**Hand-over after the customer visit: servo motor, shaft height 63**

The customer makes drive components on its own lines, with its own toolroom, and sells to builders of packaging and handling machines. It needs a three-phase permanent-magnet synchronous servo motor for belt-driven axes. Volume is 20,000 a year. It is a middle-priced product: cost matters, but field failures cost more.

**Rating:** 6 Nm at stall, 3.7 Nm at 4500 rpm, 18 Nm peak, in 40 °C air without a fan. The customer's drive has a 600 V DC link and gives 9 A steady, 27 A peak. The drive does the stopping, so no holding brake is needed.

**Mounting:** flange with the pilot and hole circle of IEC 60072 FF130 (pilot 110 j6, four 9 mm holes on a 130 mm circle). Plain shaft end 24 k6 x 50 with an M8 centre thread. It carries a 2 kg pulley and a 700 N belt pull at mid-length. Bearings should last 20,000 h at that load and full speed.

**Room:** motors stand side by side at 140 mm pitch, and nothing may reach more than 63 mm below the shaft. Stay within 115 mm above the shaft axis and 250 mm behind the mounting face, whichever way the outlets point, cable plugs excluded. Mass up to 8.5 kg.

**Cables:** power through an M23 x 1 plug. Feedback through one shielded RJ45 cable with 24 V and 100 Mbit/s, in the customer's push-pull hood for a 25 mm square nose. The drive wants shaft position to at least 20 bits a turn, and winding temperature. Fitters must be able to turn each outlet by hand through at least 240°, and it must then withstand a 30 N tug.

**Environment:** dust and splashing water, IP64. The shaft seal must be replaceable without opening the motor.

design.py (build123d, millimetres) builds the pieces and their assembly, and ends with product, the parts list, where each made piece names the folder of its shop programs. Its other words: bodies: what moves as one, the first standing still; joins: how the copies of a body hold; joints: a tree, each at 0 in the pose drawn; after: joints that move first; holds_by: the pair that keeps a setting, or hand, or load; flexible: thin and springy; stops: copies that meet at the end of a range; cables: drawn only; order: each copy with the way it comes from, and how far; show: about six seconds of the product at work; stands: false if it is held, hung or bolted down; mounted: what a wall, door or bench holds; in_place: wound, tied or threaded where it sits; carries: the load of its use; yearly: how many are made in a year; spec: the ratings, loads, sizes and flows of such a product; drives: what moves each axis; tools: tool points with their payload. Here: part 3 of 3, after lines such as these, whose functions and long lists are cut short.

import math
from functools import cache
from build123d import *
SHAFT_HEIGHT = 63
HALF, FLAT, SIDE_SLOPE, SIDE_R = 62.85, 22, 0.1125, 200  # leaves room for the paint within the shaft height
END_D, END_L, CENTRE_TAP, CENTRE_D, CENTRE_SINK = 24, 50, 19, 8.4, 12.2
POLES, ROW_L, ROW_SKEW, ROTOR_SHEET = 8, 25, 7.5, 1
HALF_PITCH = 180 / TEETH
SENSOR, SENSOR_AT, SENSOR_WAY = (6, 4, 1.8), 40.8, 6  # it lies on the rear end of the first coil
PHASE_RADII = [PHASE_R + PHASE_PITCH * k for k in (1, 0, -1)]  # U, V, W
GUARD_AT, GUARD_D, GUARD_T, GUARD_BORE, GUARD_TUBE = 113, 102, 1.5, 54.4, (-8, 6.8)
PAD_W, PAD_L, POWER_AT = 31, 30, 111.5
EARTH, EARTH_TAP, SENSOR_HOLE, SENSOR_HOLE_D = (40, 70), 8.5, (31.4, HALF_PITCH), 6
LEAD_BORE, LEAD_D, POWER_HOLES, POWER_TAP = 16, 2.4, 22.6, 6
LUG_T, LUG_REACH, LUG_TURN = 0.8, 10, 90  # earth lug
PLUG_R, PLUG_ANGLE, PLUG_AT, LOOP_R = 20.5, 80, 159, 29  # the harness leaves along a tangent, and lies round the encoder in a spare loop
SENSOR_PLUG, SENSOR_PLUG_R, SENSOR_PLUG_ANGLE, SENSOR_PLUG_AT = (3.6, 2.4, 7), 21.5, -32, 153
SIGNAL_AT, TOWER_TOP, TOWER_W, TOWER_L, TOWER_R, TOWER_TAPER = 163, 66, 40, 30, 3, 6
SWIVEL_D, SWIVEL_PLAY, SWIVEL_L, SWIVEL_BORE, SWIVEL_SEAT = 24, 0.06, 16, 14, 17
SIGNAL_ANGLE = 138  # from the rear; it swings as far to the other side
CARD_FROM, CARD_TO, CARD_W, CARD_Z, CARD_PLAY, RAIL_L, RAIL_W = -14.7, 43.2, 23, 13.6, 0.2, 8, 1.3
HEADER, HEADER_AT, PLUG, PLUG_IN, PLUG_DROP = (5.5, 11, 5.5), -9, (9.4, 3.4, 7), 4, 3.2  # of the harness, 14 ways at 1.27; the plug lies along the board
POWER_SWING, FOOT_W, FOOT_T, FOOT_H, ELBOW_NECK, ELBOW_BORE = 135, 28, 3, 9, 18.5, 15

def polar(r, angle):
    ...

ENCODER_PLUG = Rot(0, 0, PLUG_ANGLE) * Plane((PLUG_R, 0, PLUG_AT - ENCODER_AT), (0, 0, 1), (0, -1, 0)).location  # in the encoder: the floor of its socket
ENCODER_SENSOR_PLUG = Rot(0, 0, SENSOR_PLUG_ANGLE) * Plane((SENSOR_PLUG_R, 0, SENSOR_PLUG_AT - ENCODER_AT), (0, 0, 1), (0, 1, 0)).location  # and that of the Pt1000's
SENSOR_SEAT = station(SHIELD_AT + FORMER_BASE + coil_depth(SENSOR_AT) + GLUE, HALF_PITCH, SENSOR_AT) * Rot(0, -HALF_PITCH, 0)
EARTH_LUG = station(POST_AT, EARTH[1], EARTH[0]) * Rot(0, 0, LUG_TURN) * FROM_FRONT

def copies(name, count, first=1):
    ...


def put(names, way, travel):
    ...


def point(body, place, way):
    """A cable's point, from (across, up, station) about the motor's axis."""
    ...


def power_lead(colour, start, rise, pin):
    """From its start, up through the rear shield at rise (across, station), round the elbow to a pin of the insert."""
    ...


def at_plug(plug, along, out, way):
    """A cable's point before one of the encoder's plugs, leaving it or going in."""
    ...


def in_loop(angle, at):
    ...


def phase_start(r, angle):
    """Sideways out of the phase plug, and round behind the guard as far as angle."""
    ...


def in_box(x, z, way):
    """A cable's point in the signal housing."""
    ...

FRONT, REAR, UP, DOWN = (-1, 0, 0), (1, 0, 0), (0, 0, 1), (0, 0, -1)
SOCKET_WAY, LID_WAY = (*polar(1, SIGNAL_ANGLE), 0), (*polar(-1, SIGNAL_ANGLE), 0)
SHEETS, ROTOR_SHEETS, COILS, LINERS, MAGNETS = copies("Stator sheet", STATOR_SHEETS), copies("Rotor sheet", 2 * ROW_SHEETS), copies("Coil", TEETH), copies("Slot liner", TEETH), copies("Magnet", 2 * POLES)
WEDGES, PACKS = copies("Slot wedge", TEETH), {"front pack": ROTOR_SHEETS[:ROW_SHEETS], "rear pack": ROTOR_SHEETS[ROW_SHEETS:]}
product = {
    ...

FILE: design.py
    "stops": [
        *[{"joint": "power swivel", "at": way * POWER_SWING, "between": ["Connector elbow-1", "Connector foot-1"]} for way in (-1, 1)],
        *[{"joint": "signal swivel", "at": end, "between": ["Signal housing-1", "Swivel screw-1"]} for end in (-2 * SIGNAL_ANGLE, 0)],
    ],
    # 4 x 45 turns a phase, winding factor 0.866, skew factor 0.966, 0.82 mWb a pole: 63 V per 1000 rpm cold. With hot magnets 0.92 Nm/A, and 0.87 with the teeth near
    # saturation: 3.7 Nm at 4500 rpm take 4.3 A, 6 Nm at stall 6.5 A, and the peak of 18 Nm 21 A
    "drives": [{"joint": "shaft", "by": ["Coil-1", "Magnet-1"], "rated": 3.7, "peak": 18, "speed": 4500 * 6, "brake": False}],
    "tools": [{"on": "Shaft-1", "at": [-END_L / 2, 0, SHAFT_HEIGHT], "payload_kg": 2}],
    # Rails, both from the drive in its cabinet, which also stops the motor and takes its torque off safely:
    #   U, V, W: inverter of 9 A steady and 27 A peak on a 600 V DC link, set to 22 A at most; M23 pins 1, 2 and 6, three leads of 1.5 mm2, phase plug, connection board, coils in star
    #   earth: M23 earth pin, green and yellow lead, ring lug on the rear shield; pins 4 and 5 (brake) stay empty
    #   24 V, 0.1 A: network jack, interface board, which makes 5 V for the encoder and 3.3 V for its chips; the jack's screen is bonded to the lid by the board's screws
    #   encoder (5 V, tracks A, B, C, D, R): harness round the encoder and up the tower, to the board's difference amplifiers and comparators
    #   Pt1000: a double-sleeved pair through guard and rear wall, its own plug on the encoder, two cores of the harness, the board's clamped and filtered input
    # The drive limits both currents and is fused; the motor has no fuse of its own.
    # The power leads lie shut in between guard and rear wall, and take up the elbow's twist there; the earth lead is drawn plain green
    "cables": [
        power_lead("black", phase_start(PHASE_RADII[0], 68), (4, POWER_AT + 4.4), 0),
        power_lead("brown", phase_start(PHASE_RADII[1], 72), (1.4, POWER_AT + 5.8), 60),
        power_lead("grey", phase_start(PHASE_RADII[2], 74), (-1.4, POWER_AT + 5.8), 180),
        power_lead("green", [["frame", list((EARTH_LUG * Pos(LUG_REACH, 0, 1.8)).position), [0, *polar(1, EARTH[1] + LUG_TURN)]]], (-4, POWER_AT + 4.4), 120),
        {"d": 3.2, "finish": "grey plastic", "through": [
            at_plug(ENCODER_PLUG, 2, PLUG[2], 1), at_plug(ENCODER_PLUG, 2, 15, 1), in_loop(PLUG_ANGLE - 60, PLUG_AT + 2), *[in_loop(angle, SIGNAL_AT) for angle in (-20, -80, -140, -195, -248)],
            point("frame", (-4.7, 36.5, SIGNAL_AT), (0, 1, 0)), in_box(2, 2 - SWIVEL_L, UP), in_box(4, 0.4, UP), in_box(HEADER_AT - PLUG_IN + PLUG[2], CARD_Z - PLUG_DROP, LID_WAY)]},
        {"d": 1.6, "finish": "white plastic", "through": [
            ["frame", list((SENSOR_SEAT * Pos(-SENSOR[0] / 2, 0, SENSOR[2] / 2 + 0.2)).position), [0, *polar(-1, HALF_PITCH)]],
            point("frame", (*polar(*SENSOR_HOLE), GUARD_AT - 1), (0, 0, 1)), point("frame", (*polar(*SENSOR_HOLE), SENSOR_PLUG_AT - 7), (0, 0, 1)),
            at_plug(ENCODER_SENSOR_PLUG, 0, 15, -1), at_plug(ENCODER_SENSOR_PLUG, 0, SENSOR_PLUG[2], -1)]},
    ],
    "order": [
        {"group": "stack", "steps": [{"put": SHEETS[:1]}, *[put(sheet, REAR, 10) for sheet in SHEETS[1:]]]},
        {"group": "links", "steps": [{"put": ["Connection board-1"]}, put("Phase header-1", REAR, 10)]},
        {"group": "stator", "steps": [
            {"put": ["@stack"]}, put(copies("Dowel", 2), REAR, 70), put(LINERS, REAR, 70), put("Coil former-1", FRONT, 20), put("Coil former-2", REAR, 20),
            {"put": COILS, "in_place": "wound"}, put(WEDGES, REAR, 80), put("Temperature sensor-1", REAR, 30), put("@links", REAR, 20)]},
        # The rear shield is wired while it lies open. The connector's elbow is swung 45 degrees, and then 90 more, to let a straight driver on to its screws.
        {"put": ["Rear shield-1"]}, put("Lead grommet-1", UP, 15), put("Sensor grommet-1", REAR, 15),
        put("Connector O-ring-1", UP, 50), put(["Connector foot-1", "Connector elbow-1"], UP, 50),
        *[{"put": [name], "path": [[0, 0, 8.1], [0, math.copysign(20, place.position.Y), 0]]} for name, place in zip(copies("Connector screw", 4), GridLocations(POWER_HOLES, POWER_HOLES, 2, 2))],
        put("Contact insert-1", FRONT, 30), put("Earth lug-1", FRONT, 50), put("Earth washer-1", FRONT, 50), put("Earth screw-1", FRONT, 50),
        put("Wave washer-1", FRONT, 50), put("Bearing O-ring-1", FRONT, 40),
        {"group": "guard", "steps": [{"put": ["Lead guard-1"]}, put("Phase plug-1", REAR, 15)]}, put("@guard", FRONT, 40), put(copies("Guard screw", 2), FRONT, 40),
        # The stator plugs itself in as it goes on; the Pt1000's plug passes straight through guard and grommet.
        put("@stator", FRONT, 40), put("Front ring-1", FRONT, 30), put(copies("Notch screw", 4), FRONT, 90),
        *[{"group": name, "steps": [{"put": pack[:1]}, *[put(sheet, REAR, 10) for sheet in pack[1:]]]} for name, pack in PACKS.items()],
        {"group": "rotor", "steps": [
            {"put": ["Shaft-1"]}, put("Balance disc-1", REAR, 100), put("@front pack", REAR, 100), put("@rear pack", REAR, 80), put("Balance disc-2", REAR, 60),
            put(MAGNETS[:POLES], FRONT, 110), put(MAGNETS[POLES:], REAR, 80), {"put": ["Rotor band-1"], "in_place": "wound"}, {"put": ["Rotor band-2"], "in_place": "wound"},
            put("Bearing keeper-1", FRONT, 90), put(["Front bearing inner ring-1", "Front bearing outer ring-1"], FRONT, 90), put("Seal sleeve-1", FRONT, 70),
            put(["Rear bearing inner ring-1", "Rear bearing outer ring-1"], REAR, 30), put("Retaining ring-1", REAR, 15)]},
        {"group": "drive end", "steps": [
            {"put": ["Flange shield-1"]}, put("Flange O-ring-1", REAR, 15), put("@rotor", REAR, 90),
            put(copies("Bonded washer", 4), FRONT, 20), put(copies("Keeper screw", 4), FRONT, 40)]},
        put("@drive end", FRONT, 130), put(copies("Tie screw", 4), FRONT, 120), put(copies("Flange screw", 4), FRONT, 40), put("Lip seal-1", FRONT, 70),
        {"group": "encoder", "steps": [{"put": ["Encoder body-1", "Encoder shaft-1"]}, put("Flexure-1", FRONT, 25), put(copies("Flexure screw", 2), FRONT, 25)]},
        put("@encoder", REAR, 30), put("Encoder screw-1", REAR, 60), put(copies("Flexure screw", 2, 3), REAR, 40),
        put("Sensor plug-1", (0, *polar(1, SENSOR_PLUG_ANGLE + 90)), 20), put("Harness plug-1", (0, *polar(1, PLUG_ANGLE - 90)), 30),
        # The harness's free plug is threaded up the tower and the swivel, and out of the housing's open end. It meets the board with the drawer 25 out, and feeds straight back.
        put("Cover O-ring-1", REAR, 40), put("Encoder cover-1", REAR, 50), put(copies("Cover screw", 4), REAR, 50),
        {"group": "swivel", "steps": [{"put": ["Signal housing-1"]}, put("Swivel O-ring-1", DOWN, 15), put("Swivel grommet-1", DOWN, 25)]},
        put("@swivel", UP, 25), put("Swivel screw-1", REAR, 15),
        {"group": "card", "steps": [{"put": ["Interface board-1"]}, put("Network jack-1", UP, 20), put("Harness socket-1", DOWN, 20)]},
        {"group": "drawer", "steps": [
            {"put": ["Signal lid-1"]}, put("Lid gasket-1", SOCKET_WAY, 15), put("@card", DOWN, 30), put(copies("Board screw", 2), DOWN, 20), put("Harness plug-2", SOCKET_WAY, 6)]},
        put("@drawer", LID_WAY, 80), put(copies("Lid screw", 4), LID_WAY, 20), put("Jack seal-1", SOCKET_WAY, 15), put("Socket cap-1", SOCKET_WAY, 15),
        put("Connector cap-1", FRONT, 25), put("Rating label-1", UP, 5), put("Sticker-1", UP, 5),
    ],
    "show": [
        {"move": {"shaft": 90}, "seconds": 0.5}, {"move": {"shaft": 180}, "seconds": 0.5}, {"move": {"shaft": 1440}, "seconds": 1.5, "steady": True}, {"move": {"shaft": 0}, "seconds": 1.2},
        {"move": {"signal swivel": -SIGNAL_ANGLE, "power swivel": 90}, "seconds": 1.2}, {"move": {"signal swivel": 0, "power swivel": 0}, "seconds": 1.2},
    ],
    "carries": [{"on": ["Shaft-1"], "newtons": 700}],  # a belt's pull
    "stands": False, "mounted": ["Flange shield-1"],
    "spec": {
        "grams": 7700, "size": [None, 2 * HALF, 167], "mates": [["Flange shield-1", "PCD 130"], ["Shaft-1", "M8"]], "volts": 400, "watts": 1700, "ip": 64,
    },
}
